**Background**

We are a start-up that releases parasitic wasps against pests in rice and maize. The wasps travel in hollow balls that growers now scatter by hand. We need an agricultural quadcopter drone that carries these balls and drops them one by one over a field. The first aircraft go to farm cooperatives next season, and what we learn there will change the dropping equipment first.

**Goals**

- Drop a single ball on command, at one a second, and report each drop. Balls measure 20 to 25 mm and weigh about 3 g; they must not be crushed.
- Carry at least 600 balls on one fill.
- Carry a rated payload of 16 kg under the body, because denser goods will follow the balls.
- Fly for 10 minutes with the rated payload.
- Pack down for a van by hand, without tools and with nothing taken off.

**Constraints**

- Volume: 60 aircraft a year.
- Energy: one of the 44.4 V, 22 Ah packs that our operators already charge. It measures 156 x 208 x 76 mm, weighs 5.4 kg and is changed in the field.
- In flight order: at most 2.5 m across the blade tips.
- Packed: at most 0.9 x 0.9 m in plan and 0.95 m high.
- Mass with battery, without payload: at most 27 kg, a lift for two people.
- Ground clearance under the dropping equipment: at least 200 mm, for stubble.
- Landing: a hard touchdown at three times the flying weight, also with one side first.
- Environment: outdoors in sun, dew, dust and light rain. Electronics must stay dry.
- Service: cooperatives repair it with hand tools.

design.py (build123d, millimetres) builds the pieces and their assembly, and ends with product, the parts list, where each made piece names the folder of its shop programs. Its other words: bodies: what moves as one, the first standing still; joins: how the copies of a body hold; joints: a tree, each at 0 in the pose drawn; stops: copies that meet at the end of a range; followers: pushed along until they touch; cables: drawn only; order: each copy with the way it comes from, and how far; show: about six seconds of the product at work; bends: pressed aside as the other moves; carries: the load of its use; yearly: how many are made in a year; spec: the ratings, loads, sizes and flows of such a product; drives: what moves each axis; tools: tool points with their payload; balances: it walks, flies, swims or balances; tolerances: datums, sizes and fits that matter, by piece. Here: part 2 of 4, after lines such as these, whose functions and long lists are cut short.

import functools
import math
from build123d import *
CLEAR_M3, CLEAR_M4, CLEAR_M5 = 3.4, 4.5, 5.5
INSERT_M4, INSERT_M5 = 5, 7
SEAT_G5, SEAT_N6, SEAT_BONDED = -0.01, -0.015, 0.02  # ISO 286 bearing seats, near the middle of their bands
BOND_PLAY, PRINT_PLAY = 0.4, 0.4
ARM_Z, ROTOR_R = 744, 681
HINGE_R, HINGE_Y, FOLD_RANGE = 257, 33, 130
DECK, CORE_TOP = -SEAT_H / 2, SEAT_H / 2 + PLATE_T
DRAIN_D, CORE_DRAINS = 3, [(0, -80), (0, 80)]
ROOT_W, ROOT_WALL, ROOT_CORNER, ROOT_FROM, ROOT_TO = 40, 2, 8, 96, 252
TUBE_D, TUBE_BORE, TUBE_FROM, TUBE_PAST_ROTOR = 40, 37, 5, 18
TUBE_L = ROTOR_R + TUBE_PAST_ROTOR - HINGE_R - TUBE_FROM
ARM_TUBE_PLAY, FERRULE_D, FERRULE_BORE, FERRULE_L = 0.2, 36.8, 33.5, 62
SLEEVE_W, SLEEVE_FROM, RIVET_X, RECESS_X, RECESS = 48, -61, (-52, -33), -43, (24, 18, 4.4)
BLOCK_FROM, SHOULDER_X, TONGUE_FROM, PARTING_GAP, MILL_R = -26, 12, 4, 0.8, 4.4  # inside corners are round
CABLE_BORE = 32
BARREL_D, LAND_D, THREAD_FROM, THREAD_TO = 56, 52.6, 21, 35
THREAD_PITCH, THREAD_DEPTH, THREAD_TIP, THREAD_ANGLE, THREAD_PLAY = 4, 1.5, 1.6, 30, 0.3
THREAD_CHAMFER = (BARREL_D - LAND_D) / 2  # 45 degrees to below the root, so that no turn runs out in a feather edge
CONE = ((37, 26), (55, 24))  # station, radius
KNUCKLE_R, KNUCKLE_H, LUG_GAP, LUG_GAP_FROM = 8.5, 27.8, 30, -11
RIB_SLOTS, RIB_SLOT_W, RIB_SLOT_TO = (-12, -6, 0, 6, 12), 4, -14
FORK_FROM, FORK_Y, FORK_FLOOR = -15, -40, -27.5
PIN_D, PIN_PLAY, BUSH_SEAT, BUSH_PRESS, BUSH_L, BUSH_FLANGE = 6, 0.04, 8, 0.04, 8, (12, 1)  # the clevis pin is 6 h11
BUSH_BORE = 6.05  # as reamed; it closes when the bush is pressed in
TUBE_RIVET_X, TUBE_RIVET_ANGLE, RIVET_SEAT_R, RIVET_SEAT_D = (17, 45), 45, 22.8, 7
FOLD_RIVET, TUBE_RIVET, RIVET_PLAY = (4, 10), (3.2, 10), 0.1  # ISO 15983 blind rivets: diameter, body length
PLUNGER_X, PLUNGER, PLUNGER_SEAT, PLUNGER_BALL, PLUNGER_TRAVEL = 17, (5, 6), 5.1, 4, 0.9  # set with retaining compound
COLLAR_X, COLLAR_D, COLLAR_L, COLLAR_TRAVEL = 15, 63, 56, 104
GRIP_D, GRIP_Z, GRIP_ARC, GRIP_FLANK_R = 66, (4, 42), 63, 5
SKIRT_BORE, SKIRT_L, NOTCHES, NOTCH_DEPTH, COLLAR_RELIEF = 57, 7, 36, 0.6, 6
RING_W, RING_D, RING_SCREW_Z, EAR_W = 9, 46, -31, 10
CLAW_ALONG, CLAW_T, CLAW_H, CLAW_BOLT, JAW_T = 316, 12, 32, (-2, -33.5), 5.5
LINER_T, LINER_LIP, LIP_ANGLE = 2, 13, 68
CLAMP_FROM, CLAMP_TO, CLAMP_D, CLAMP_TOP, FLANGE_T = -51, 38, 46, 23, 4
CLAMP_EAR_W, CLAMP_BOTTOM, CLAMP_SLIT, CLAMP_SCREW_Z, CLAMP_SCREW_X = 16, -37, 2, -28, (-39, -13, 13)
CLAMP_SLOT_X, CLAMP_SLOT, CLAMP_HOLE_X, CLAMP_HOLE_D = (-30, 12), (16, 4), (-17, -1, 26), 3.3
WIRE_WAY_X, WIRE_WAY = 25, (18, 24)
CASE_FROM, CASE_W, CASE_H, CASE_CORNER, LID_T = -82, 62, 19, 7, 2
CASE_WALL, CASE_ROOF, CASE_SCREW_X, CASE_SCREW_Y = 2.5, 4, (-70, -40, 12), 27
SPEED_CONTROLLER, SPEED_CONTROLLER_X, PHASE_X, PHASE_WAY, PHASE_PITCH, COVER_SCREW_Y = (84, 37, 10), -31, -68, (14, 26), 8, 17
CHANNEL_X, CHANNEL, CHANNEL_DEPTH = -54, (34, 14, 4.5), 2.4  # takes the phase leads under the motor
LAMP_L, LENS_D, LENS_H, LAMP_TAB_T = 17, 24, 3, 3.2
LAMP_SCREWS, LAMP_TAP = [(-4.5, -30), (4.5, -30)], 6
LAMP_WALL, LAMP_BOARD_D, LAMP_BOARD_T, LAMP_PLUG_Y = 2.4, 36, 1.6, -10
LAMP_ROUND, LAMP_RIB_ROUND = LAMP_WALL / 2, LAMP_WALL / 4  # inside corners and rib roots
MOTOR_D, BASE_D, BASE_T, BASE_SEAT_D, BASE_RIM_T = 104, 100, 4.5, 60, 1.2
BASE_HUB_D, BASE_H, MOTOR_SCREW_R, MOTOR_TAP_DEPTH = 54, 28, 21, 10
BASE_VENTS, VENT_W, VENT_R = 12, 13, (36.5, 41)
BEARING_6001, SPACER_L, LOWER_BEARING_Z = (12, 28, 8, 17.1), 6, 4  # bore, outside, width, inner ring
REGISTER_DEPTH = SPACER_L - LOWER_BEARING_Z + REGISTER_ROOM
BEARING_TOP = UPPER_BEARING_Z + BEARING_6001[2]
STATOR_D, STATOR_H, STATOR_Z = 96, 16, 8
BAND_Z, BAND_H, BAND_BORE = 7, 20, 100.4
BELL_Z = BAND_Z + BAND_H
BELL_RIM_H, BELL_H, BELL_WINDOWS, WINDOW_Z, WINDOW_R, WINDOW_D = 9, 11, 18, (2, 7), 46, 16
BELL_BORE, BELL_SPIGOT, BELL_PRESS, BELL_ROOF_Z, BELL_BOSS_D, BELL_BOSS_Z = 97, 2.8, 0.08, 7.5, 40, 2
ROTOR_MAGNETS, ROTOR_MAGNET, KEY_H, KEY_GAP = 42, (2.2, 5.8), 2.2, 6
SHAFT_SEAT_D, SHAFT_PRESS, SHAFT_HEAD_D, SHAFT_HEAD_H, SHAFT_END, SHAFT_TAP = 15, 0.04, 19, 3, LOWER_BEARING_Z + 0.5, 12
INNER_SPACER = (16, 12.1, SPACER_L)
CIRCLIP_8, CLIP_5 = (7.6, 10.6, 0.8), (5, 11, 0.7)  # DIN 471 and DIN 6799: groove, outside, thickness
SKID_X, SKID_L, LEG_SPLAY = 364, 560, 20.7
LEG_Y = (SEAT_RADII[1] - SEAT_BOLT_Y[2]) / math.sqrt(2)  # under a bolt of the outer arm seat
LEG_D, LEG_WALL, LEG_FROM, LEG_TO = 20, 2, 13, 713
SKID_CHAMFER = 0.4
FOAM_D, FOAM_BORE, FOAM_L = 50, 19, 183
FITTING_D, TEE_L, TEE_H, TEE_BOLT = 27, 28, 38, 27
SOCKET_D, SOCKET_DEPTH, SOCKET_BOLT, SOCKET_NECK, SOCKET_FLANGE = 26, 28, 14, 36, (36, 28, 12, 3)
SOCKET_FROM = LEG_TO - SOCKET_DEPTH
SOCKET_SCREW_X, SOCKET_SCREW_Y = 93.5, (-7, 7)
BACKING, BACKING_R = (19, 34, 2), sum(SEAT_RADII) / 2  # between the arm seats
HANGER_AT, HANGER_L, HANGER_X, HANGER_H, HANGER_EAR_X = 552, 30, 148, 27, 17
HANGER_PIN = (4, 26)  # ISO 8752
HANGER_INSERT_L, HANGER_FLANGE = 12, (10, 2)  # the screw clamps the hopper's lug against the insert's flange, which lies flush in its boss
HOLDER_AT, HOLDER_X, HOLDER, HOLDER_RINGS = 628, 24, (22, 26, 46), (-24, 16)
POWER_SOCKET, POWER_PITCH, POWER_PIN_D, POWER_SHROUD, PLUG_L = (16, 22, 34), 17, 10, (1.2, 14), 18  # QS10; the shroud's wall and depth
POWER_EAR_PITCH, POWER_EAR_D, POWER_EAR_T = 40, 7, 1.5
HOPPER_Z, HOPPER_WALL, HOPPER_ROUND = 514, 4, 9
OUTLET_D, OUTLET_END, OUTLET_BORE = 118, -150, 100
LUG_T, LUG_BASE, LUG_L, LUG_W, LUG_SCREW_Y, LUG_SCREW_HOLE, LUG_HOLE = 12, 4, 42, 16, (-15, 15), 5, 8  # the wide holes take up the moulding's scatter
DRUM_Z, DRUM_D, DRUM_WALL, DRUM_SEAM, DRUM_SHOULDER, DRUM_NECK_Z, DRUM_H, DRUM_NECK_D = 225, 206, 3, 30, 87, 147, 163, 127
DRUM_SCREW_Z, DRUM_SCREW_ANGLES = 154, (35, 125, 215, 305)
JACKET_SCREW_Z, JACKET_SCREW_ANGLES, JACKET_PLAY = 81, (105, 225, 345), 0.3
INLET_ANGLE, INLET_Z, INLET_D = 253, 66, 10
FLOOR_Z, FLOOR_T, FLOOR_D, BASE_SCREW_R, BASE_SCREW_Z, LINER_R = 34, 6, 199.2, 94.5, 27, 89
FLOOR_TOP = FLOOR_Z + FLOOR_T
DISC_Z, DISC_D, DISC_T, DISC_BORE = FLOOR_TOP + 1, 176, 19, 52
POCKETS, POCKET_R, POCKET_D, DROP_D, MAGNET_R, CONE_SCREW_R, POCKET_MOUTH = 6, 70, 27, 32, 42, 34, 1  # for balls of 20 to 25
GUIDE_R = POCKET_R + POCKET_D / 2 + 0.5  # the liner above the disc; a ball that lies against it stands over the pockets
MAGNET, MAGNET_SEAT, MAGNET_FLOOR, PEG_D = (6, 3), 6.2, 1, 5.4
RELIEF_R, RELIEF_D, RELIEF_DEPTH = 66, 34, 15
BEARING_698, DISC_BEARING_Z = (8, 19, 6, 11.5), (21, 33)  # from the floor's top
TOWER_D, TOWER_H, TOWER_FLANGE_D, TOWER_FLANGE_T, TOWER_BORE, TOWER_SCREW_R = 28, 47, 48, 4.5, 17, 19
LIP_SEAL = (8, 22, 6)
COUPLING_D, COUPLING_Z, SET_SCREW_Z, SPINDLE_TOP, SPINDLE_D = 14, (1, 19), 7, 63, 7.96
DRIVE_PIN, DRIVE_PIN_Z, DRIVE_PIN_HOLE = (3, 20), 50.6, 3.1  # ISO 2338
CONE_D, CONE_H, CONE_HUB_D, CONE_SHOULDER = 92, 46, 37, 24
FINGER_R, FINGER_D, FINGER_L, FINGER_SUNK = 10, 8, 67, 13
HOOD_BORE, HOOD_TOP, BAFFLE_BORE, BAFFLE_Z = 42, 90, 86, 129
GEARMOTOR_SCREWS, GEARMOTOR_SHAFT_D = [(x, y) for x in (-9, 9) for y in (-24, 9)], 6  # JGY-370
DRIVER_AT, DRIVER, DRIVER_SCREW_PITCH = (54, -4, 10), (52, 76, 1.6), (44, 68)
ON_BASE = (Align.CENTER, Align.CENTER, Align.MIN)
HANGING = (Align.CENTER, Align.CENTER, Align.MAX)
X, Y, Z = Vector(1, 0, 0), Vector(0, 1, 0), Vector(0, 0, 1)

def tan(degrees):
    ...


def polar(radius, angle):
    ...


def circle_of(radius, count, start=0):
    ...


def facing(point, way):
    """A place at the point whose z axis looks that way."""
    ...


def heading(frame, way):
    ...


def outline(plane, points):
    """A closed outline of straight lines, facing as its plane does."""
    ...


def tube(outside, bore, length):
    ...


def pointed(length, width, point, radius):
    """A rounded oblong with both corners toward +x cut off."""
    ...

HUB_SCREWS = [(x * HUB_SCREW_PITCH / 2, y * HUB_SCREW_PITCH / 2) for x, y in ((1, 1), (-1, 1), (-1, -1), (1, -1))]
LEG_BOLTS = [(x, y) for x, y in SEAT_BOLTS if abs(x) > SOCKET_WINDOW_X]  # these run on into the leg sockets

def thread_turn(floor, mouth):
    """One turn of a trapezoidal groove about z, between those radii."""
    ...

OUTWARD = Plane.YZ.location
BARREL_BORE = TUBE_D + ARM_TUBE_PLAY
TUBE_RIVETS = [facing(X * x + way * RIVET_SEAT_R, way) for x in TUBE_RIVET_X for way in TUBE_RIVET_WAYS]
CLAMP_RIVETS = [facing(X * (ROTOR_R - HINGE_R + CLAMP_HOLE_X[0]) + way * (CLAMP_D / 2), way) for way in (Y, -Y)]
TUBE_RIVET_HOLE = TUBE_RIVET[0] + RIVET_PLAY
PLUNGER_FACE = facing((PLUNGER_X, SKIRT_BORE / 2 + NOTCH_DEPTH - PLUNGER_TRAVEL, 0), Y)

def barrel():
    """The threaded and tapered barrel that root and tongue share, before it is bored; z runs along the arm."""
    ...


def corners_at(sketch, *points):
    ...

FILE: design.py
def root_plan():
    """The block of the fold root: hinge lugs on one side, the claw's fork on the other."""
    side, parting, reach = SLEEVE_W / 2, -PARTING_GAP / 2, HINGE_Y + KNUCKLE_R
    with BuildSketch() as plan:
        Polygon((BLOCK_FROM, -side), (FORK_FROM, -side), (FORK_FROM, FORK_Y), (SHOULDER_X, FORK_Y), (SHOULDER_X, parting), (0, parting), (0, reach), (-8, reach), (BLOCK_FROM, side + 4), (BLOCK_FROM, side), align=None)
        with Locations((0, HINGE_Y)):
            Circle(KNUCKLE_R)
        fillet(corners_at(plan, (FORK_FROM, -side), (FORK_FROM, FORK_Y), (SHOULDER_X, FORK_Y), (0, parting), (0, HINGE_Y - KNUCKLE_R)), MILL_R)
    return plan.sketch


def make_fold_root():
    """Bonded and riveted on the root tube; its half of the barrel cradles the arm tube."""
    side = SLEEVE_W / 2
    with BuildPart() as root:
        with Locations(OUTWARD):
            add(barrel())
        split(bisect_by=Plane.XZ.offset(PARTING_GAP / 2), keep=Keep.TOP)
        extrude(root_plan(), side, both=True)
        with BuildSketch(Plane.YZ.offset(SLEEVE_FROM)):
            RectangleRounded(SLEEVE_W, SLEEVE_W, ROOT_CORNER + 4)
        extrude(amount=BLOCK_FROM - SLEEVE_FROM)
        with BuildSketch(Plane.XZ.offset(-side)):  # room for the knuckle, and ribs behind the lugs
            with Locations((LUG_GAP_FROM, 0)):
                RectangleRounded(LUG_GAP, LUG_GAP, MILL_R, align=(Align.MIN, Align.CENTER))
            with Locations(*((RIB_SLOT_TO, z) for z in RIB_SLOTS)):
                SlotOverall(LUG_GAP, RIB_SLOT_W, align=(Align.MAX, Align.CENTER))
        extrude(amount=-side, mode=Mode.SUBTRACT)
        with Locations((0, FORK_FLOOR, 0)):  # room for the claw
            Box(-2 * FORK_FROM + 2, side, CLAW_H + PRINT_PLAY, align=(Align.CENTER, Align.MAX, Align.CENTER), mode=Mode.SUBTRACT)
        with BuildSketch(Plane.XY.offset(side), Plane.XY.offset(-side)):
            with Locations((RECESS_X, 0)):
                RectangleRounded(*RECESS)
        extrude(amount=1, both=True, mode=Mode.SUBTRACT)
        with BuildSketch(Plane.YZ.offset(ROOT_TO - HINGE_R)):
            RectangleRounded(ROOT_W + BOND_PLAY, ROOT_W + BOND_PLAY, ROOT_CORNER)
        extrude(amount=SLEEVE_FROM, mode=Mode.SUBTRACT)
        chamfer(root.faces().sort_by(Axis.X)[0].edges(), 0.8)
        with Locations(OUTWARD):
            Hole(CABLE_BORE / 2)
            Cylinder(BARREL_BORE / 2, CONE[1][0], align=ON_BASE, mode=Mode.SUBTRACT)
        with Locations((0, HINGE_Y, 0)):
            Hole(BUSH_SEAT / 2)
        with Locations(CLAW_BOLT):
            Hole(CLEAR_M4 / 2)
        with Locations(*(facing((x, 0, 0), Y) for x in RIVET_X)):
            Hole((FOLD_RIVET[0] + RIVET_PLAY) / 2)
    return root.part


def tongue_section():
    """The tongue behind its shoulder, seen along the arm: the barrel's land with the knuckle's web."""
    with BuildSketch() as section:
        Circle(LAND_D / 2)
        Rectangle(HINGE_Y + KNUCKLE_R + 0.5, KNUCKLE_H, align=(Align.MIN, Align.CENTER))
        fillet(corners_at(section, (LAND_D / 2, KNUCKLE_H / 2), (LAND_D / 2, -KNUCKLE_H / 2)), MILL_R)
    return section.sketch


def tongue_plan():
    """The same from above."""
    nose = Vector(0, HINGE_Y) + Vector(polar(KNUCKLE_R, 30))
    with BuildSketch() as plan:
        Polygon((TONGUE_FROM, 0), (SHOULDER_X, 0), (SHOULDER_X, nose.Y - (SHOULDER_X - nose.X) / tan(30)), (nose.X, nose.Y), (TONGUE_FROM, HINGE_Y), align=None)
        with Locations((0, HINGE_Y)):
            Circle(KNUCKLE_R)
        fillet(corners_at(plan, (TONGUE_FROM, HINGE_Y - KNUCKLE_R)), MILL_R)
    return plan.sketch


def make_fold_tongue():
    """The arm tube is bonded and riveted between its half of the barrel and the ferrule."""
    with BuildPart() as tongue:
        extrude(tongue_plan(), LAND_D, both=True)
        extrude(Plane.YZ * tongue_section(), LAND_D, both=True, mode=Mode.INTERSECT)
        with Locations(OUTWARD):
            add(barrel())
        split(bisect_by=Plane.XZ.offset(-PARTING_GAP / 2), keep=Keep.BOTTOM)
        with Locations(OUTWARD):
            Hole(BARREL_BORE / 2)
        with Locations((0, HINGE_Y, 0)):
            Hole(BUSH_SEAT / 2)
        with Locations(*TUBE_RIVETS):
            Cylinder(RIVET_SEAT_D / 2, RIVET_SEAT_D, align=ON_BASE, mode=Mode.SUBTRACT)
            Cylinder(TUBE_RIVET_HOLE / 2, TUBE_RIVET[1], align=HANGING, mode=Mode.SUBTRACT)
        with Locations(PLUNGER_FACE):
            Cylinder(PLUNGER_SEAT / 2, PLUNGER[1], align=HANGING, mode=Mode.SUBTRACT)
    return tongue.part


FERRULE_OUTSIDE = [(FERRULE_D / 2 - 0.5, FERRULE_L), (FERRULE_D / 2, FERRULE_L - 3), (FERRULE_D / 2, TUBE_FROM), (TUBE_D / 2 - 0.3, TUBE_FROM), (TUBE_D / 2 - 0.3, TUBE_FROM - 2)]
FERRULE_INSIDE = [(FERRULE_BORE / 2 + 0.5, FERRULE_L), (FERRULE_BORE / 2, FERRULE_L - 1), (FERRULE_BORE / 2, TUBE_FROM - 1), (FERRULE_BORE / 2 + 1, TUBE_FROM - 2)]


def make_tube_ferrule():  # backs the carbon tube against rivets and collar, and keeps the leads off its cut end
    with BuildPart() as ferrule:
        revolve(outline(Plane.XY, [(x, r) for r, x in FERRULE_OUTSIDE + FERRULE_INSIDE[::-1]]), Axis.X)
        with Locations(*TUBE_RIVETS):
            Cylinder(TUBE_RIVET_HOLE / 2, TUBE_RIVET[1], align=HANGING, mode=Mode.SUBTRACT)
    return ferrule.part


def make_arm_tube():
    """The rivet holes of both ends are drilled in one jig, which sets the rotor's axis parallel to the hinge."""
    with BuildPart() as arm:
        add(Pos(TUBE_FROM, 0) * OUTWARD * tube(TUBE_D, TUBE_BORE, TUBE_L))
        with Locations(*TUBE_RIVETS, *CLAMP_RIVETS):
            Cylinder(TUBE_RIVET_HOLE / 2, TUBE_RIVET[1], align=HANGING, mode=Mode.SUBTRACT)
    return arm.part


COLLAR_BORE_R, COLLAR_GUIDE_R = BARREL_D / 2 - THREAD_DEPTH + THREAD_PLAY, TUBE_D / 2 + 0.2
COLLAR_CONE_Z = THREAD_TO - COLLAR_X + COLLAR_RELIEF
CONE_L, CONE_TAPER = CONE[1][0] - CONE[0][0], (CONE[0][1] - CONE[1][1]) / (CONE[1][0] - CONE[0][0])
COLLAR_CONE = [(CONE[0][1] - (COLLAR_X + z - CONE[0][0]) * CONE_TAPER, z) for z in (COLLAR_CONE_Z, COLLAR_CONE_Z + CONE_L)]
COLLAR_OUTSIDE = [(COLLAR_D / 2 - 0.6, 0), (COLLAR_D / 2, 0.6), (COLLAR_D / 2, COLLAR_L - 11), (COLLAR_D / 2 - 6, COLLAR_L)]
COLLAR_INSIDE = [(SKIRT_BORE / 2 + 0.8, 0), (SKIRT_BORE / 2, 1), (SKIRT_BORE / 2, SKIRT_L), (COLLAR_BORE_R, SKIRT_L + THREAD_CHAMFER), (COLLAR_BORE_R, COLLAR_CONE_Z), *COLLAR_CONE, (COLLAR_CONE[1][0], COLLAR_L - 5),
                 (COLLAR_GUIDE_R, COLLAR_L - 3), (COLLAR_GUIDE_R, COLLAR_L - 0.5), (COLLAR_GUIDE_R + 0.5, COLLAR_L)]
COLLAR_GROOVE_Z = THREAD_FROM - COLLAR_X - THREAD_PITCH / 2
NOTCH_R, GRIP_PATH_R = (SKIRT_BORE - PLUNGER_BALL) / 2 + NOTCH_DEPTH, COLLAR_D / 2 + GRIP_FLANK_R


def make_lock_collar():
    """Its thread draws its cone over both halves of the barrel, and the tongue's plunger clicks into the notches of its skirt."""
    groove = thread_turn(BARREL_D / 2 + THREAD_PLAY, COLLAR_BORE_R - 0.5)
    with BuildPart() as collar:
        revolve(outline(Plane.XZ, COLLAR_OUTSIDE + COLLAR_INSIDE[::-1]), Axis.Z)
        with BuildSketch(Plane.XY.offset(GRIP_Z[0])):  # four grip ribs
            Circle(GRIP_D / 2)
            Circle(COLLAR_D / 2 - 1, mode=Mode.SUBTRACT)
            for turn in range(4):
                SlotArc(Edge.make_circle(GRIP_PATH_R, start_angle=90 * turn - GRIP_ARC / 2, end_angle=90 * turn + GRIP_ARC / 2), 2 * GRIP_FLANK_R + 0.04, mode=Mode.SUBTRACT)
        extrude(amount=GRIP_Z[1] - GRIP_Z[0])
        with Locations((0, 0, COLLAR_CONE_Z)):
            Cylinder(SKIRT_BORE / 2, COLLAR_RELIEF, align=HANGING, mode=Mode.SUBTRACT)
        with Locations((0, 0, COLLAR_CONE_Z - COLLAR_RELIEF)):
            Cone(COLLAR_BORE_R - THREAD_CHAMFER, SKIRT_BORE / 2, 2 * THREAD_CHAMFER, align=HANGING, mode=Mode.SUBTRACT)
        for turn in range(5):
            with Locations((0, 0, COLLAR_GROOVE_Z + turn * THREAD_PITCH)):
                add(groove, mode=Mode.SUBTRACT)
        with PolarLocations(NOTCH_R, NOTCHES):
            Cylinder(PLUNGER_BALL / 2, SKIRT_L - 1, align=ON_BASE, mode=Mode.SUBTRACT)
    return collar.part


HINGE_H = SLEEVE_W + 2 * BUSH_FLANGE[1]
PIN_GROOVE_Z = -HINGE_H - PRINT_PLAY
PIN_PROFILE = [(4.5, 2), (5, 1.5), (5, 0), ((PIN_D - PIN_PLAY) / 2, 0), ((PIN_D - PIN_PLAY) / 2, -HINGE_H - 3.5), (PIN_D / 2 - 0.5, -HINGE_H - 4)]


def turned_shaft(profile, groove_z, clip):
    """A solid of revolution with the groove for a clip."""
    with BuildPart() as shaft:
        revolve(outline(Plane.XZ, [(0, profile[0][1]), *profile, (0, profile[-1][1])]), Axis.Z)
        with BuildSketch(Plane.XY.offset(groove_z)):
            Circle(clip[1] / 2)
            Circle(clip[0] / 2, mode=Mode.SUBTRACT)
        extrude(amount=-clip[2] - 0.05, mode=Mode.SUBTRACT)
    return shaft.part


def make_fold_pin():
    return turned_shaft(PIN_PROFILE, PIN_GROOVE_Z, CLIP_5)


BUSH_PROFILE = [(BUSH_SEAT / 2 - 0.3, -BUSH_L), ((BUSH_SEAT + BUSH_PRESS) / 2, 0.8 - BUSH_L), ((BUSH_SEAT + BUSH_PRESS) / 2, 0), (BUSH_FLANGE[0] / 2, 0), (BUSH_FLANGE[0] / 2, BUSH_FLANGE[1])]


def make_fold_bush():
    """Pressed into holes that are reamed in line; the knuckle's pair are its thrust faces."""
    with BuildPart() as bush:
        revolve(outline(Plane.XZ, [*BUSH_PROFILE, (BUSH_BORE / 2, BUSH_FLANGE[1]), (BUSH_BORE / 2, -BUSH_L)]), Axis.Z)
    return bush.part


def make_stop_ring():
    """Keeps the loose collar near the joint; x runs along the arm."""
    with BuildPart() as ring:
        with BuildSketch(Plane.YZ):
            Circle(RING_D / 2)
        extrude(amount=RING_W / 2, both=True)
        with BuildSketch(Plane.XZ):
            with Locations((0, RING_SCREW_Z + 7)):
                SlotCenterToCenter(14, RING_W - 0.4, rotation=90)
        extrude(amount=EAR_W / 2, both=True)
        with Locations(Plane.YZ):
            Hole(TUBE_D / 2)
        Box(RING_W + 2, 1.5, 40, align=HANGING, mode=Mode.SUBTRACT)
        with Locations(facing((0, 0, RING_SCREW_Z), Y)):
            Hole(CLEAR_M3 / 2)
    return ring.part


def folded(angle):
    return Pos(0, HINGE_Y) * Rot(0, 0, angle) * Pos(0, -HINGE_Y)


FOLDED_TUBE = Pos(-HINGE_R - CLAW_BOLT[0], -CLAW_BOLT[1]) * Rot(0, 0, -90) * Pos(HINGE_R, 0) * folded(FOLD_RANGE) * Pos(CLAW_ALONG, 0)
CLAW_PLANE = Plane(origin=FOLDED_TUBE.position, x_dir=heading(FOLDED_TUBE, -Y), z_dir=heading(FOLDED_TUBE, -X))


def make_claw_liner():  # its two lips close behind the tube
    bore, seat = TUBE_D / 2, TUBE_D / 2 + LINER_T
    with BuildPart() as liner:
        with BuildSketch():
            Circle(seat)
            Rectangle(LINER_LIP, 2 * seat, align=(Align.MIN, Align.CENTER))
            Circle(bore, mode=Mode.SUBTRACT)
            Polygon(polar(bore, -LIP_ANGLE), (LINER_LIP, -0.5 - bore), (seat, -seat), (seat, seat), (LINER_LIP, bore + 0.5), polar(bore, LIP_ANGLE), align=None, mode=Mode.SUBTRACT)
        extrude(amount=CLAW_T)
    return liner.part


def make_arm_claw():
    """Receives the tube of the arm before it, when that is folded."""
    plane, seat, back = CLAW_PLANE, TUBE_D / 2 + LINER_T, TUBE_D / 2 + LINER_T + JAW_T
    with BuildPart() as claw:
        with BuildSketch(plane):
            Circle(back)
            Polygon((-72, -CLAW_H / 2), (-34, -CLAW_H / 2), (-6, 3 - back), (-6, back - 3), (-34, CLAW_H / 2), (-72, CLAW_H / 2), align=None)
            Polygon((0, -back), (18, -back - 0.5), (18, back + 0.5), (0, back), align=None)
            Circle(seat, mode=Mode.SUBTRACT)
            Polygon((0, -seat), (LINER_LIP, -seat), (19, -24), (30, -24), (30, 24), (19, 24), (LINER_LIP, seat), (0, seat), align=None, mode=Mode.SUBTRACT)
        extrude(amount=CLAW_T / 2, both=True)
        with BuildSketch(plane.offset(CLAW_T / 2), plane.offset(-CLAW_T / 2)):  # waffle
            with Locations((-36, 0)), GridLocations(7, 7, 3, 4):
                Rectangle(5, 5)
        extrude(amount=4, both=True, mode=Mode.SUBTRACT)
        split(bisect_by=Plane.XZ, keep=Keep.TOP)
        Box(24, 12 - PRINT_PLAY, CLAW_H)
        Hole(CLEAR_M4 / 2)
    return claw.part


# ---------------------------------------------------------------- Drive

CASE_SCREWS = [(x, side * CASE_SCREW_Y) for x in CASE_SCREW_X for side in (1, -1)]
MOTOR_SCREWS = circle_of(MOTOR_SCREW_R, 4, 45)
COVER_SCREWS = [(PHASE_X, side * COVER_SCREW_Y) for side in (1, -1)]
SPACER_D, SPACER_BORE = BEARING_6001[1] - 0.1, 23


def clamp_section():
    """The outside of the motor clamp's extrusion: barrel, flange and ears."""
    with BuildSketch() as section:
        Circle(CLAMP_D / 2)
        with Locations((0, CLAMP_TOP)):
            Rectangle(CASE_W, FLANGE_T, align=(Align.CENTER, Align.MAX))
            Rectangle(36, 12, align=(Align.CENTER, Align.MAX))
        with Locations((0, CLAMP_BOTTOM)):
            Rectangle(CLAMP_EAR_W, -CLAMP_BOTTOM, align=(Align.CENTER, Align.MIN))
            Rectangle(CLAMP_EAR_W + 8, 3, align=(Align.CENTER, Align.MIN))
    return section.sketch


def make_motor_clamp():
    with BuildPart() as clamp:
        extrude(Plane.YZ.offset(CLAMP_FROM) * clamp_section(), CLAMP_TO - CLAMP_FROM)
        with Locations(Plane.YZ):
            Hole(TUBE_D / 2)
        Box(120, CLAMP_SLIT, 40, align=HANGING, mode=Mode.SUBTRACT)
        with BuildSketch(Plane.XZ):
            with Locations(*((x, 0) for x in CLAMP_SLOT_X)):
                SlotOverall(*CLAMP_SLOT, rotation=90)
            with Locations(*((x, 0) for x in CLAMP_HOLE_X)):
                Circle(CLAMP_HOLE_D / 2)
            with Locations(*((x, CLAMP_SCREW_Z) for x in CLAMP_SCREW_X)):
                Circle(4 / 2)
        extrude(amount=CLAMP_D, both=True, mode=Mode.SUBTRACT)
        with Locations(*(facing((x, 0, CLAMP_SCREW_Z), Y) for x in CLAMP_SCREW_X)):
            Cylinder(CLEAR_M4 / 2, CLAMP_EAR_W, align=ON_BASE, mode=Mode.SUBTRACT)
        with BuildSketch():
            with Locations((WIRE_WAY_X, 0)):
                RectangleRounded(*WIRE_WAY, 4)
            with Locations(*CASE_SCREWS[2:]):
                Circle(CLEAR_M4 / 2)
        extrude(amount=CLAMP_TOP, mode=Mode.SUBTRACT)
        with Locations(Plane.YZ.offset(CLAMP_TO)), Locations(*LAMP_SCREWS):
            Cylinder(3 / 2, LAMP_TAP, align=HANGING, mode=Mode.SUBTRACT)
            Cylinder(2.5 / 2, LAMP_TAP + 2, align=HANGING, mode=Mode.SUBTRACT)
    return clamp.part


def case_plan(inset=0):
    with BuildSketch() as plan:
        with Locations(((CASE_FROM + CLAMP_TO) / 2, 0)):
            RectangleRounded(CLAMP_TO - CASE_FROM - 2 * inset, CASE_W - 2 * inset, CASE_CORNER - inset)
    return plan.sketch


def case_pocket():
    with BuildSketch() as pocket:
        add(case_plan(CASE_WALL))
        with Locations(*CASE_SCREWS[2:]):
            Rectangle(10, 15, mode=Mode.SUBTRACT)
        with Locations(*((CASE_FROM, y) for _, y in CASE_SCREWS[:2])):
            Rectangle(34, 15, mode=Mode.SUBTRACT)
        corners = [v for v in pocket.vertices() if v.X < CLAMP_TO - 2 * CASE_CORNER]
        fillet(corners, 4.4)
    return pocket.sketch


def make_controller_housing():
    with BuildPart() as housing:
        extrude(case_plan(), CASE_H)
        chamfer(housing.edges().group_by(Axis.Z)[-1], 1)
        extrude(case_pocket(), CASE_H - CASE_ROOF, mode=Mode.SUBTRACT)
        with Locations(*CASE_SCREWS):
            Cylinder(4 / 2, 9, align=ON_BASE, mode=Mode.SUBTRACT)
            Cylinder(3.3 / 2, 12, align=ON_BASE, mode=Mode.SUBTRACT)
        with BuildSketch():
            with Locations(*MOTOR_SCREWS):
                Circle(CLEAR_M4 / 2)
            with Locations(*COVER_SCREWS):
                Circle(3 / 2)
            with Locations((PHASE_X, 0)):
                RectangleRounded(*PHASE_WAY, 4.5)
        extrude(amount=CASE_H, mode=Mode.SUBTRACT)
        with BuildSketch(Plane.XY.offset(CASE_H)):
            with Locations((CHANNEL_X, 0)):
                RectangleRounded(*CHANNEL)
        extrude(amount=-CHANNEL_DEPTH, mode=Mode.SUBTRACT)
        with Locations((0, 0, CASE_H - REGISTER_DEPTH)):  # register for the motor's retaining ring
            Cylinder(BEARING_6001[1] / 2, SPACER_L, align=ON_BASE, mode=Mode.SUBTRACT)
    return housing.part


def make_controller_lid():
    with BuildPart() as lid:
        with BuildSketch():
            add(case_plan())
            with Locations(*CASE_SCREWS):
                Circle(CLEAR_M4 / 2, mode=Mode.SUBTRACT)
            with Locations((WIRE_WAY_X, 0)):
                RectangleRounded(*WIRE_WAY, 4, mode=Mode.SUBTRACT)
        extrude(amount=LID_T)
    return lid.part


def make_wire_bush():  # keeps the leads off the edges of lid and clamp
    length, width = (size - BOND_PLAY for size in WIRE_WAY)
    with BuildPart() as bush:
        with BuildSketch():
            RectangleRounded(length + 2.4, width + 2.4, 5)
        extrude(amount=1.2)
        with BuildSketch():
            RectangleRounded(length, width, 4)
        extrude(amount=-LID_T - 2.6)
        with BuildSketch():
            RectangleRounded(length - 2, width - 2, 3)
        extrude(amount=10, both=True, mode=Mode.SUBTRACT)
        fillet(bush.faces().sort_by(Axis.Z)[-1].inner_wires()[0].edges(), 1)
    return bush.part


def make_wire_cover():
    with BuildPart() as cover:
        with BuildSketch():
            RectangleRounded(24, 2 * COVER_SCREW_Y + 10, 3)
        extrude(amount=4)
        with BuildSketch():
            RectangleRounded(24, 24, 3)
        extrude(amount=9, taper=6)
        with Locations((4, 0, 0)):
            Box(24, 16, 6, align=ON_BASE, mode=Mode.SUBTRACT)
        with GridLocations(0, 2 * COVER_SCREW_Y, 1, 2):
            Hole(CLEAR_M3 / 2)
    return cover.part


def lamp_form():
    """The lamp cap's outside; z runs out along the arm, y up."""
    rim = CLAMP_D / 2 - 0.5
    with BuildPart() as form:
        with BuildSketch(Plane.XZ) as section:
            Polygon((0, 0), (rim, 0), (rim - 0.3, LAMP_L - 5), (rim - 5, LAMP_L), (LENS_D / 2, LAMP_L), (LENS_D / 2 - 1, LAMP_L + LENS_H), (0, LAMP_L + LENS_H), align=None)
            fillet(corners_at(section, (LENS_D / 2, LAMP_L)), LAMP_ROUND)
        revolve(axis=Axis.Z)
        with BuildSketch():
            with Locations((0, CLAMP_BOTTOM + 9)):
                RectangleRounded(CLAMP_EAR_W + 8, 26, 3)
        extrude(amount=LAMP_TAB_T, taper=3)
        fillet(form.edges().sort_by_distance((0, -rim, LAMP_TAB_T))[0], LAMP_ROUND)
        with Locations((0, 0, 5)), PolarLocations(rim + 2, 10):  # flutes
            Cone(3, 3.5, LAMP_L, align=ON_BASE, mode=Mode.SUBTRACT)
    return form.part


def make_lamp_cap():
    """Five ribs carry the board and run on as lugs into the clamp's bore."""
    bore, roof, lens, seat = TUBE_D / 2, LAMP_L - LAMP_WALL, LENS_D / 2 - LAMP_WALL, LAMP_BOARD_D / 2 + 0.2
    with BuildPart() as rib:
        extrude(outline(Plane.XZ, [(seat + 0.3, -4), (bore - 0.4, -4), (bore - 0.1, 0), (bore + 0.5, 0), (bore + 0.5, roof - 3.5), (bore - 3, roof), (seat - 3, roof), (seat - 2.7, 0), (seat, 0)]), 2, both=True)
        extrude(outline(Plane.YZ, [(-0.7, -4), (0.7, -4), (1, roof), (-1, roof)]), TUBE_D, mode=Mode.INTERSECT)
    ribs, corners = PolarLocations(0, 5, 18).locations, [(bore - 0.3, roof - 3.5), (bore - 3.5, roof), (lens + 0.7, roof), (lens - 0.3, roof + LENS_H)]
    with BuildPart() as hollow:
        with BuildSketch(Plane.XZ) as section:
            Polygon((0, 0), (bore, 0), *corners, (0, roof + LENS_H), align=None)
            fillet(corners_at(section, *corners), LAMP_ROUND)
        revolve(axis=Axis.Z)
        with Locations(*ribs):
            add(rib.part, mode=Mode.SUBTRACT)
        fillet([edge for edge in hollow.edges(Select.NEW) if edge.center().Z > LAMP_WALL], LAMP_RIB_ROUND)
    with BuildPart() as cap:
        add(lamp_form())
        add(hollow.part, mode=Mode.SUBTRACT)
        with Locations(*ribs):
            add(rib.part)
        with Locations(*LAMP_SCREWS):
            Hole(CLEAR_M3 / 2)
    return cap.part


def make_lamp_board():
    with BuildPart() as board:
        Cylinder(LAMP_BOARD_D / 2, LAMP_BOARD_T, align=ON_BASE)
    return board.part


BASE_PROFILE = [(BASE_SEAT_D / 2, 0), (BASE_D / 2, BASE_T - BASE_RIM_T), (BASE_D / 2, BASE_T), (BASE_HUB_D / 2 + 2, BASE_T), (BASE_HUB_D / 2 + 2, STATOR_Z),
                (BASE_HUB_D / 2 - 0.02, STATOR_Z), (BASE_HUB_D / 2 - 0.02, STATOR_Z + STATOR_H - 0.5), (BASE_HUB_D / 2 - 0.5, STATOR_Z + STATOR_H), (17, STATOR_Z + STATOR_H), (17, BASE_H)]
BASE_BORE_R = (BEARING_6001[1] + SEAT_N6) / 2
BASE_BORE = [(BASE_BORE_R + 0.5, 0), (BASE_BORE_R, 0.5), (BASE_BORE_R, BEARING_TOP), (SPACER_BORE / 2, BEARING_TOP), (SPACER_BORE / 2, BASE_H)]


def base_vents():
    with BuildSketch() as vents:
        with PolarLocations(sum(VENT_R) / 2, BASE_VENTS):
            SlotCenterToCenter(VENT_R[1] - VENT_R[0], VENT_W)
    return vents.sketch


def make_motor_base():  # seats two 6001 bearings and the stator
    with BuildPart() as base:
        revolve(outline(Plane.XZ, BASE_PROFILE + BASE_BORE[::-1]), Axis.Z)
        extrude(base_vents(), BASE_T, mode=Mode.SUBTRACT)
        with Locations(*MOTOR_SCREWS):
            Cylinder(4 / 2, MOTOR_TAP_DEPTH, align=ON_BASE, mode=Mode.SUBTRACT)
            Cylinder(3.3 / 2, MOTOR_TAP_DEPTH + 3, align=ON_BASE, mode=Mode.SUBTRACT)
    return base.part


BELL_END, BELL_SEAT_R = -BELL_SPIGOT - KEY_H, (BAND_BORE + BELL_PRESS) / 2
BELL_OUTSIDE = [(BELL_SEAT_R - 0.2, BELL_END), (BELL_SEAT_R, -BELL_SPIGOT), (BELL_SEAT_R, 0), (MOTOR_D / 2, 0), (MOTOR_D / 2, BELL_RIM_H), (MOTOR_D / 2 - 8, BELL_H)]


def make_rotor_bell():
    """The magnet ring is pressed on its spigot, whose teeth key between the magnets; the windows in its rim pump cooling air."""
    with BuildPart() as bell:
        revolve(outline(Plane.XZ, [*BELL_OUTSIDE, (SHAFT_SEAT_D / 2, BELL_H), (SHAFT_SEAT_D / 2, BELL_BOSS_Z), (BELL_BOSS_D / 2, BELL_BOSS_Z), (BELL_BOSS_D / 2, BELL_ROOF_Z),
                                   (BELL_BORE / 2, BELL_ROOF_Z), (BELL_BORE / 2, BELL_END)]), Axis.Z)
        with Locations((0, 0, -BELL_SPIGOT)), PolarLocations(BAND_BORE / 2, ROTOR_MAGNETS):
            Box(10, KEY_GAP, KEY_H, align=HANGING, mode=Mode.SUBTRACT)
        with Locations((0, 0, WINDOW_Z[0])), PolarLocations(WINDOW_R, BELL_WINDOWS):
            Cylinder(WINDOW_D / 2, WINDOW_Z[1] - WINDOW_Z[0], align=ON_BASE, mode=Mode.SUBTRACT)
        with Locations(*HUB_SCREWS):
            Hole(4 / 2)
    return bell.part


SHAFT_TOP, SHAFT_JOURNAL = BELL_Z + BELL_H, BEARING_6001[0] + SEAT_G5
SHAFT_PROFILE = [(SHAFT_HEAD_D / 2 - 0.5, SHAFT_TOP + SHAFT_HEAD_H), (SHAFT_HEAD_D / 2 - 0.03, SHAFT_TOP + SHAFT_HEAD_H - 0.5), (SHAFT_HEAD_D / 2 - 0.03, SHAFT_TOP),
                 ((SHAFT_SEAT_D + SHAFT_PRESS) / 2, SHAFT_TOP), ((SHAFT_SEAT_D + SHAFT_PRESS) / 2, BEARING_TOP + 1), (SHAFT_SEAT_D / 2 - 0.3, BEARING_TOP),
                 (SHAFT_JOURNAL / 2, BEARING_TOP), (SHAFT_JOURNAL / 2, SHAFT_END + 0.5), (SHAFT_JOURNAL / 2 - 0.5, SHAFT_END)]

def make_motor_shaft():  # slides through its bearings, whose inner rings the end screw clamps; its head centres the propeller hub
    with BuildPart() as shaft:
        revolve(outline(Plane.XZ, [(0, SHAFT_PROFILE[0][1]), *SHAFT_PROFILE, (0, SHAFT_END)]), Axis.Z)
        with Locations((0, 0, SHAFT_END)):
            Cylinder(5 / 2, SHAFT_TAP, align=ON_BASE, mode=Mode.SUBTRACT)
            Cylinder(4.2 / 2, SHAFT_TAP + 3, align=ON_BASE, mode=Mode.SUBTRACT)
    return shaft.part


def make_inner_spacer():
    return tube(*INNER_SPACER)


# ---------------------------------------------------------------- Landing gear

LEG = Pos(SKID_X, 0, FOAM_D / 2) * Rot(0, -LEG_SPLAY, 0)  # a right leg, with z up along it
LEG_HOLES = (TEE_BOLT - LEG_FROM, SOCKET_FROM + SOCKET_BOLT - LEG_FROM)


def on_leg(station, x, y, z):
    """An upright place of the aircraft, as a fitting at that station of the leg has it."""
    return (LEG * Pos(0, 0, station)).inverse() * Pos(x, y, z)


def make_leg():
    with BuildPart() as leg:
        add(tube(LEG_D, LEG_D - 2 * LEG_WALL, LEG_TO - LEG_FROM))
        with Locations(*(facing((0, 0, z), Y) for z in LEG_HOLES)):
            Hole(4.2 / 2)
        with Locations(facing((0, 0, HANGER_AT - LEG_FROM), Y)):
            Hole(HANGER_PIN[0] / 2)
    return leg.part


def make_skid():
    with BuildPart() as skid:
        add(tube(LEG_D, LEG_D - 2 * LEG_WALL, SKID_L))
        chamfer(skid.edges().filter_by(GeomType.CIRCLE), SKID_CHAMFER)
        with Locations(*(facing((0, 0, SKID_L / 2 + end * LEG_Y), X) for end in (1, -1))):
            Hole(4.2 / 2)
    return skid.part


def make_skid_sleeve():
    return tube(FOAM_D, FOAM_BORE, FOAM_L)


SOCKET_TOP_Z = ARM_Z - CORE_TOP
SOCKET_TAPS = [on_leg(SOCKET_FROM, x, y, SOCKET_TOP_Z) for x, y in ((abs(LEG_BOLTS[0][0]), 0), *((SOCKET_SCREW_X, y) for y in SOCKET_SCREW_Y))]
SOCKET_TAP_DEPTH, SOCKET_DRILL_DEPTH, SOCKET_FLATS = 10.7, 12.1, 24


def socket_plans():
    """The outlines of the leg socket's flange and neck."""
    with BuildSketch() as neck:
        Circle(SOCKET_D / 2)
        Rectangle(SOCKET_D + 2, SOCKET_FLATS, mode=Mode.INTERSECT)
    return pointed(*SOCKET_FLANGE), neck.sketch


def make_leg_socket():
    flange, neck = socket_plans()
    with BuildPart() as socket:
        extrude(neck, SOCKET_NECK)
        extrude(Plane.XY.offset(SOCKET_NECK) * flange, 50)
        split(bisect_by=Plane(SOCKET_TAPS[0]), keep=Keep.BOTTOM)
        Cylinder((LEG_D + 0.1) / 2, SOCKET_DEPTH, align=ON_BASE, mode=Mode.SUBTRACT)
        with Locations(facing((0, 0, SOCKET_BOLT), Y)):
            Hole(CLEAR_M4 / 2)
        with Locations(*SOCKET_TAPS):
            Cylinder(4 / 2, SOCKET_TAP_DEPTH, align=HANGING, mode=Mode.SUBTRACT)
            Cylinder(3.3 / 2, SOCKET_DRILL_DEPTH, align=HANGING, mode=Mode.SUBTRACT)
    return socket.part


def make_backing_plate():  # spreads the pull of the leg socket's inner screws to the arm seats
    with BuildPart() as plate:
        with BuildSketch():
            with Locations(Rot(0, 0, 45) * Pos(BACKING_R, -8)):
                RectangleRounded(*BACKING[:2], 2)
            with Locations(*((SOCKET_SCREW_X, LEG_Y + y) for y in SOCKET_SCREW_Y)):
                Circle(CLEAR_M4 / 2, mode=Mode.SUBTRACT)
        extrude(amount=BACKING[2])
    return plate.part


def make_skid_tee():
    with BuildPart() as tee:
        with Locations(Plane.XZ):
            Cylinder(FITTING_D / 2, TEE_L)
        Cylinder(FITTING_D / 2 - 0.5, TEE_H, align=ON_BASE)
        chamfer(tee.edges().sort_by(Axis.Z)[-1], 1)
        with Locations(facing((0, 0, TEE_BOLT), Y), facing((0, 0, 0), X)):
            Cylinder(4.5, TEE_L)
            Hole(CLEAR_M4 / 2)
        with Locations(Plane.XZ):
            Hole((LEG_D + PRINT_PLAY) / 2)
        with Locations((0, 0, LEG_FROM)):
            Cylinder((LEG_D + PRINT_PLAY) / 2, TEE_H, align=ON_BASE, mode=Mode.SUBTRACT)
    return tee.part


def leg_band(length, side, screws):
    """A slit band for the leg, with ears toward side x x."""
    with BuildPart() as band:
        with BuildSketch():
            Circle(FITTING_D / 2)
            with Locations((side * (HANGER_EAR_X - 2), 0)):
                RectangleRounded(13, EAR_W, 1.5)
            Circle(LEG_D / 2, mode=Mode.SUBTRACT)
            with Locations((side * HANGER_EAR_X, 0)):
                Rectangle(20, 1.5, mode=Mode.SUBTRACT)
        extrude(amount=length / 2, both=True)
        with Locations(*(facing(way * (length / 2), way) for way in (Z, -Z))):
            Cone(LEG_D / 2, LEG_D / 2 + 0.5, 0.5, align=HANGING, mode=Mode.SUBTRACT)
        with Locations(*(facing((side * HANGER_EAR_X, 0, z), Y) for z in screws)):
            Hole(CLEAR_M3 / 2)
    return band.part


HANGER_BOSS = on_leg(HANGER_AT, HANGER_X, 0, HOPPER_Z + LUG_T / 2)
HANGER_SCREWS = (-8, 8)


def make_hopper_clamp():
    with BuildPart() as clamp:
        add(leg_band(HANGER_L, 1, HANGER_SCREWS))
        with Locations(HANGER_BOSS):
            Cylinder(LUG_W / 2, HANGER_H, align=ON_BASE)
            with Locations((9, 0, 6)):
                Box(18, 12, HANGER_H - 7, align=ON_BASE)
            Cylinder(INSERT_M5 / 2, 14, align=ON_BASE, mode=Mode.SUBTRACT)
            Cylinder(HANGER_FLANGE[0] / 2, HANGER_FLANGE[1], align=ON_BASE, mode=Mode.SUBTRACT)
        Hole(LEG_D / 2)
        with Locations(Plane.XZ):  # a spring pin through the leg carries the hopper
            Hole(HANGER_PIN[0] / 2 + 0.1)
    return clamp.part


def make_socket_holder():  # takes the QS10 battery socket, which slides in from the front with its leads
    with BuildPart() as holder:
        for z in HOLDER_RINGS:
            band = leg_band(10, -1, [0])
            with Locations((0, 0, z)):
                add(band)
        with BuildSketch(Plane.XZ):
            with Locations((HOLDER_X, 0)):
                RectangleRounded(HOLDER[0], HOLDER[2], 7)
        extrude(amount=HOLDER[1] / 2, both=True)
        with Locations((14, 0, sum(HOLDER_RINGS) / 2)):
            Box(6, 12, HOLDER_RINGS[1] - HOLDER_RINGS[0] + 8)
        with BuildSketch(Plane.XZ.offset(HOLDER[1] / 2)):
            with Locations((HOLDER_X, 0)):
                RectangleRounded(POWER_SOCKET[0] + BOND_PLAY, POWER_SOCKET[2] + BOND_PLAY, 5)
        extrude(amount=-POWER_SOCKET[1], mode=Mode.SUBTRACT)
        with Locations((HOLDER_X, 0, 0)):
            Box(POWER_SOCKET[0] - 4, HOLDER[1] + 2, POWER_SOCKET[2] - 6, mode=Mode.SUBTRACT)
        with Locations(*(facing((HOLDER_X, -HOLDER[1] / 2, end * POWER_EAR_PITCH / 2), Y) for end in (1, -1))):
            Cylinder(2.3 / 2, 10, align=ON_BASE, mode=Mode.SUBTRACT)
    return holder.part


# ---------------------------------------------------------------- Dispenser

BASE_SCREWS = circle_of(BASE_SCREW_R, 4, 45)
TOWER_SCREWS = circle_of(TOWER_SCREW_R, 3, 90)
CONE_SCREWS = circle_of(CONE_SCREW_R, 3, 30)
DRIVER_HOLES = [(x * DRIVER_SCREW_PITCH[0] / 2, y * DRIVER_SCREW_PITCH[1] / 2) for x in (1, -1) for y in (1, -1)]
DRIVER_SCREWS = [(DRIVER_AT[0] + x, DRIVER_AT[1] + y) for x, y in DRIVER_HOLES]
HALL_AT, HALL_D, EYE_Z, SENSOR_D = (-MAGNET_R, 0), 6, 18, 5
BRUSH, BRISTLE_L, BRUSH_ANGLE = (31, 5, 4), 26, 26  # the bristles are longer than a ball is high
SHIELD_Z, SKIRT_R, SKIRT_T, SHIELD_ANGLE = DISC_Z + DISC_T + 1 + BRISTLE_L + BRUSH[2], 52, 2.5, BRUSH_ANGLE + 2
NECK_PLAY, NECK_PAD_PLAY, NECK_PAD_ARC = 1.5, 0.7, 14  # a side; the moulded neck strays by 0.6
JACKET_SCREWS = [facing((*polar(DRUM_D / 2, angle), JACKET_SCREW_Z), polar(1, angle)) for angle in JACKET_SCREW_ANGLES]
BASE_DRAINS = circle_of(BASE_SCREW_R, 4, 20)


def make_dispenser_housing():
    outside, neck, seat, spigot = DRUM_D / 2, DRUM_NECK_D / 2, OUTLET_D / 2 + NECK_PLAY, DRUM_D / 2 - DRUM_WALL - JACKET_PLAY
    seat_z, baffle, hem = HOPPER_Z + OUTLET_END - DRUM_Z, BAFFLE_BORE / 2, DISC_Z + DISC_T + 2
    with BuildPart() as housing:
        revolve(outline(Plane.XZ, [(spigot - 2, JACKET_SCREW_Z - 4), (spigot, JACKET_SCREW_Z - 4), (spigot, DRUM_SHOULDER), (outside, DRUM_SHOULDER), (outside, DRUM_SHOULDER + 1), (neck + 1, DRUM_NECK_Z), (neck, DRUM_NECK_Z),
                                   (neck, DRUM_H), (seat, DRUM_H), (seat, seat_z), (neck + 2.5, seat_z), (spigot - 2, DRUM_SHOULDER + 3)]), Axis.Z)
        # Four pads centre the collar on the hopper's soft neck
        pad = OUTLET_D / 2 + NECK_PAD_PLAY
        for angle in DRUM_SCREW_ANGLES:
            revolve(outline(Plane.XZ.rotated((0, 0, angle - NECK_PAD_ARC / 2)), [(pad, seat_z), (seat + 0.5, seat_z), (seat + 0.5, DRUM_H - 1), (pad, DRUM_H - 4)]), Axis.Z, NECK_PAD_ARC)
        # The baffle keeps the heap under the roof, so that it has room to rise
        revolve(outline(Plane.XZ, [(baffle, BAFFLE_Z), (baffle + 2.5, BAFFLE_Z), (OUTLET_BORE / 2 + 1, seat_z - 4.5), (neck + 5, seat_z - 2), (neck + 3, seat_z + 0.5), (OUTLET_BORE / 2, seat_z - 2.5), (baffle, BAFFLE_Z + 1)]), Axis.Z)
        # The liner steps in over the disc's rim and keeps the balls over the pockets
        revolve(outline(Plane.XZ, [(LINER_R, FLOOR_TOP), (LINER_R + 2, FLOOR_TOP), (LINER_R + 2, hem + 2), (GUIDE_R + 2, hem + 2), (GUIDE_R + 2, DRUM_SHOULDER + 23),
                                   (GUIDE_R, DRUM_SHOULDER + 26), (GUIDE_R, hem), (LINER_R, hem)]), Axis.Z)
        with Locations((0, 0, FLOOR_TOP)), PolarLocations(BASE_SCREW_R, 4, 45):
            Box(10, 12, 14, align=ON_BASE)
            Cylinder(INSERT_M4 / 2, 10, align=ON_BASE, mode=Mode.SUBTRACT)
        with Locations(*JACKET_SCREWS), Locations((0, 0, spigot - outside)):
            with Locations((0, 0, -1)):
                Cylinder(3.5, spigot - GUIDE_R - 2, align=HANGING)
            Cylinder(2.3 / 2, 8, align=HANGING, mode=Mode.SUBTRACT)
        # The hood stands still over the cone, so that nothing that turns can pinch a ball against the shield
        back, eye = SKIRT_R - SKIRT_T, HOOD_BORE / 2
        revolve(outline(Plane.XZ, [(back, hem), (SKIRT_R, hem), (SKIRT_R, hem + 5), (eye, HOOD_TOP), (eye, HOOD_TOP - 3), (back, hem + 3.8)]), Axis.Z)
        # The shield carries the hood and roofs the outlet; a brush closes each end, so that only the ball in the pocket falls
        revolve(outline(Plane.XZ.rotated((0, 0, 90 - SHIELD_ANGLE)), [(SKIRT_R, hem + 4), (SKIRT_R, SHIELD_Z), (GUIDE_R + 1, SHIELD_Z), (GUIDE_R + 1, SHIELD_Z + 9), (eye, HOOD_TOP), (eye, HOOD_TOP - 1)]), Axis.Z, 2 * SHIELD_ANGLE)
        with Locations(*(facing((*polar(neck, angle), DRUM_SCREW_Z), polar(1, angle)) for angle in DRUM_SCREW_ANGLES)):
            Cylinder(CLEAR_M4 / 2, 10, mode=Mode.SUBTRACT)
    return housing.part


def make_drum_jacket():
    outside, inside = DRUM_D / 2, DRUM_D / 2 - DRUM_WALL
    with BuildPart() as jacket:
        revolve(outline(Plane.XZ, [(inside, DRUM_SEAM), (outside - 1, DRUM_SEAM), (outside, DRUM_SEAM + 1), (outside, DRUM_SHOULDER - 1), (inside, DRUM_SHOULDER)]), Axis.Z)
        with Locations(*JACKET_SCREWS):
            Cylinder(CLEAR_M3 / 2, 3 * DRUM_WALL, mode=Mode.SUBTRACT)
        with Locations(facing((*polar(outside, INLET_ANGLE), INLET_Z), polar(1, INLET_ANGLE))):
            Cylinder(INLET_D / 2, 3 * DRUM_WALL, mode=Mode.SUBTRACT)
    return jacket.part


def make_dispenser_base():
    outside, spigot = DRUM_D / 2, DRUM_D / 2 - DRUM_WALL - JACKET_PLAY
    with BuildPart() as base:
        revolve(outline(Plane.XZ, [(0, 0), (outside - 2, 0), (outside, 2), (outside, DRUM_SEAM - 1.3), (outside - 1, DRUM_SEAM - 0.3), (spigot, DRUM_SEAM - 0.3), (spigot, FLOOR_Z - 0.6), (spigot - 0.6, FLOOR_Z),
                                   (spigot - 2.5, FLOOR_Z), (spigot - 2.5, DRUM_SEAM - 3), (outside - DRUM_WALL, DRUM_SEAM - 6), (outside - DRUM_WALL, 2.5), (0, 2.5)]), Axis.Z)
        with Locations(*((x, y, 2) for x, y in BASE_SCREWS)):
            Cylinder(6.5, DRUM_SEAM - 3, align=ON_BASE)
            Cylinder(4.4, FLOOR_Z - 2, align=ON_BASE)
        with Locations(*BASE_SCREWS):
            Cylinder(4.2, BASE_SCREW_Z, align=ON_BASE, mode=Mode.SUBTRACT)
            Hole(CLEAR_M4 / 2)
        with Locations((0, POCKET_R, 0)):  # chute
            Cylinder(DROP_D / 2 + 3, FLOOR_Z, align=ON_BASE)
            with Locations(facing((0, 0, EYE_Z), X)):
                Cylinder(5, DROP_D + 18)
                Cylinder(SENSOR_D / 2 + 0.1, DROP_D + 18, mode=Mode.SUBTRACT)
            Hole(DROP_D / 2 + 0.5)
        with Locations(*DRIVER_SCREWS):
            Cylinder(3.5, DRIVER_AT[2], align=ON_BASE)
            with Locations((0, 0, 1.5)):
                Cylinder(2.3 / 2, DRIVER_AT[2], align=ON_BASE, mode=Mode.SUBTRACT)
        with Locations(*BASE_DRAINS):
            Cylinder(DRAIN_D / 2, DRUM_WALL, align=ON_BASE, mode=Mode.SUBTRACT)
    return base.part


FLOOR_WIRE_HOLE = polar(BASE_SCREW_R, INLET_ANGLE)


def make_dispenser_floor():
    with BuildPart() as floor:
        with BuildSketch():
            Circle(FLOOR_D / 2)
            for points, d in (([(0, POCKET_R)], DROP_D), ([(0, 0)], 10), ([HALL_AT, FLOOR_WIRE_HOLE], HALL_D), (BASE_SCREWS, CLEAR_M4), (TOWER_SCREWS, INSERT_M4)):
                with Locations(*points):
                    Circle(d / 2, mode=Mode.SUBTRACT)
        extrude(amount=FLOOR_T)
        with Locations(*((x, y, FLOOR_T) for x, y in GEARMOTOR_SCREWS)):
            CounterSinkHole(CLEAR_M3 / 2, 6.8 / 2, counter_sink_angle=90)
    return floor.part


def make_metering_disc():  # its top is level with the smallest ball, so that no second one sinks in; relieved underneath between the pockets
    with BuildPart() as disc:
        Cylinder(DISC_D / 2, DISC_T, align=ON_BASE)
        Hole(DISC_BORE / 2)
        with Locations((0, 0, DISC_T)), PolarLocations(POCKET_R, POCKETS):
            CounterSinkHole(POCKET_D / 2, POCKET_D / 2 + POCKET_MOUTH, counter_sink_angle=90)
        with PolarLocations(RELIEF_R, POCKETS, 180 / POCKETS):
            Cylinder(RELIEF_D / 2, RELIEF_DEPTH, align=ON_BASE, mode=Mode.SUBTRACT)
        with Locations((0, 0, MAGNET_FLOOR)), PolarLocations(MAGNET_R, POCKETS):
            Cylinder(MAGNET_SEAT / 2, DISC_T, align=ON_BASE, mode=Mode.SUBTRACT)
        with Locations(*(facing((x, y, 0), -Z) for x, y in CONE_SCREWS)):
            CounterBoreHole(CLEAR_M4 / 2, 4, DISC_T - 9)
    return disc.part


CONE_Z = DISC_Z + DISC_T - FLOOR_TOP


def make_agitator_cone():  # carries the disc and is driven by the shaft's cross pin
    with BuildPart() as cone:
        revolve(outline(Plane.XZ, [(0, -3), (DISC_BORE / 2 - 0.7, -3), ((DISC_BORE - PRINT_PLAY) / 2, -2.4), ((DISC_BORE - PRINT_PLAY) / 2, 0), (CONE_D / 2, 0), (CONE_D / 2, 5),
                                   (CONE_HUB_D / 2, CONE_SHOULDER), (CONE_HUB_D / 2, CONE_H - 5), (CONE_HUB_D / 2 - 3, CONE_H), (0, CONE_H)]), Axis.Z)
        with Locations((0, FINGER_R, CONE_H)):
            Cylinder(FINGER_D / 2 + 0.1, FINGER_SUNK, align=HANGING, mode=Mode.SUBTRACT)
        with PolarLocations(MAGNET_R, POCKETS):  # pegs shut the magnets in
            Cylinder(PEG_D / 2, DISC_T - MAGNET_FLOOR - MAGNET[1] - 0.3, align=HANGING)
        revolve(outline(Plane.XZ, [(0, -3), (23, -3), (23, 14), (TOWER_D / 2 + 1.5, CONE_SHOULDER - 3), (TOWER_D / 2 + 1.5, TOWER_H - CONE_Z + 2), (0, TOWER_H - CONE_Z + 2)]), Axis.Z, mode=Mode.SUBTRACT)
        Cylinder(BEARING_698[0] / 2, SPINDLE_TOP - CONE_Z, align=ON_BASE, mode=Mode.SUBTRACT)
        Box(DRIVE_PIN[1] + PRINT_PLAY, DRIVE_PIN[0] + PRINT_PLAY, DRIVE_PIN_Z - CONE_Z + DRIVE_PIN[0] / 2 + PRINT_PLAY, align=ON_BASE, mode=Mode.SUBTRACT)
        Hole(CLEAR_M4 / 2)
        with Locations(*CONE_SCREWS):
            Cylinder(INSERT_M4 / 2, 9, align=ON_BASE, mode=Mode.SUBTRACT)
    return cone.part


def make_stirring_finger():  # a springy cord; it stirs in the hopper's outlet, where balls would bridge
    with BuildPart() as finger:
        Cylinder(FINGER_D / 2, FINGER_L, align=ON_BASE)
    return finger.part


TOWER_OUTSIDE = [(TOWER_D / 2 - 0.5, TOWER_H), (TOWER_D / 2, TOWER_H - 0.5), (TOWER_D / 2, TOWER_FLANGE_T), (TOWER_FLANGE_D / 2, TOWER_FLANGE_T), (TOWER_FLANGE_D / 2, 0)]
TOWER_SEAT_R = (BEARING_698[1] + SEAT_BONDED) / 2
TOWER_INSIDE = [(LIP_SEAL[1] / 2 + 0.5, TOWER_H), (LIP_SEAL[1] / 2, TOWER_H - 0.5), (LIP_SEAL[1] / 2, TOWER_H - LIP_SEAL[2]), (TOWER_SEAT_R, TOWER_H - LIP_SEAL[2]),
                (TOWER_SEAT_R, DISC_BEARING_Z[0]), (TOWER_BORE / 2, DISC_BEARING_Z[0]), (TOWER_BORE / 2, 0)]
DISC_SPACER = (BEARING_698[1] - 0.1, 16, DISC_BEARING_Z[1] - DISC_BEARING_Z[0] - BEARING_698[2])


def make_bearing_tower():  # seats two 698 bearings and an 8 x 22 lip seal
    with BuildPart() as tower:
        revolve(outline(Plane.XZ, TOWER_OUTSIDE + TOWER_INSIDE[::-1]), Axis.Z)
        with Locations(*TOWER_SCREWS):
            Hole(CLEAR_M4 / 2)
        with Locations(facing((0, 0, SET_SCREW_Z), X)):  # the way to the coupling's set screw
            Cylinder(CLEAR_M4 / 2, TOWER_D, align=ON_BASE, mode=Mode.SUBTRACT)
    return tower.part


def make_tower_spacer():
    return tube(*DISC_SPACER)


def make_motor_spacer():  # one between the bearings, one under them as retainer and register
    return tube(SPACER_D, SPACER_BORE, SPACER_L)


SPINDLE_CLIP_Z, SPINDLE_JOURNAL = DISC_BEARING_Z[1] + BEARING_698[2], BEARING_698[0] + SEAT_G5
SPINDLE_PROFILE = [(SPINDLE_D / 2 - 0.5, SPINDLE_TOP), (SPINDLE_D / 2, SPINDLE_TOP - 1), (SPINDLE_D / 2, SPINDLE_CLIP_Z + 0.6), (SPINDLE_JOURNAL / 2, SPINDLE_CLIP_Z + 0.2),
                   (SPINDLE_JOURNAL / 2, DISC_BEARING_Z[0]), (5.3, DISC_BEARING_Z[0]), (5.3, COUPLING_Z[1]), (COUPLING_D / 2, COUPLING_Z[1]), (COUPLING_D / 2, COUPLING_Z[0])]
COUPLING_DEPTH, SPINDLE_TAP = 13, 8


def make_disc_shaft():  # bored for the gearmotor's 6 mm shaft
    with BuildPart() as shaft:
        add(turned_shaft(SPINDLE_PROFILE, SPINDLE_CLIP_Z + CIRCLIP_8[2] + 0.05, CIRCLIP_8))
        with Locations((0, 0, COUPLING_Z[0])):
            Cylinder(GEARMOTOR_SHAFT_D / 2, COUPLING_DEPTH, align=ON_BASE, mode=Mode.SUBTRACT)
        with Locations(facing((0, 0, SET_SCREW_Z), X)):
            Cylinder(4 / 2, COUPLING_D, align=ON_BASE, mode=Mode.SUBTRACT)
        with Locations((0, 0, SPINDLE_TOP)):
            Cylinder(4 / 2, SPINDLE_TAP, align=HANGING, mode=Mode.SUBTRACT)
            Cylinder(3.3 / 2, SPINDLE_TAP + 2, align=HANGING, mode=Mode.SUBTRACT)
        with Locations(facing((0, 0, DRIVE_PIN_Z), X)):
            Hole(DRIVE_PIN_HOLE / 2)
    return shaft.part


def make_dispenser_board():
    with BuildPart() as board:
        with BuildSketch():
            RectangleRounded(*DRIVER[:2], 3)
            with Locations(*DRIVER_HOLES):
                Circle(3.2 / 2, mode=Mode.SUBTRACT)
        extrude(amount=DRIVER[2])
    return board.part


# ---------------------------------------------------------------- Standard parts

def screw(d, length, head, key, socket_floor):
    """A shank with a head of that profile and a hexagon socket."""
    with BuildPart() as piece:
        revolve(outline(Plane.XZ, [(0, -length), (0.38 * d, -length), (d / 2, 0.12 * d - length), *head, (0, head[-1][1])]), Axis.Z)
        with BuildSketch(Plane.XY.offset(socket_floor)):
            RegularPolygon(key / 2, 6, major_radius=False)
        extrude(amount=d, mode=Mode.SUBTRACT)
    return piece.part


def cap_screw(d, length):  # ISO 4762
    radius, key = {3: (2.75, 2.5), 4: (3.5, 3), 5: (4.25, 4)}[d]
    return screw(d, length, [(d / 2, 0), (radius, 0), (radius, 0.9 * d), (0.9 * radius, d)], key, 0.45 * d)


def button_screw(d, length):  # ISO 7380
    return screw(d, length, [(d / 2, 0), (0.95 * d, 0), (0.95 * d, 0.08 * d), (0.86 * d, 0.22 * d), (0.64 * d, 0.42 * d), (0.4 * d, 0.55 * d)], (d + 1) / 2, 0.22 * d)


def countersunk_screw(d, length):  # ISO 10642
    return screw(d, length, [(d / 2, -0.62 * d), (1.12 * d, 0)], 2, -0.44 * d)


def set_screw(d, length):  # ISO 4026
    return screw(d, length, [(d / 2, 0)], d / 2, -d / 2)
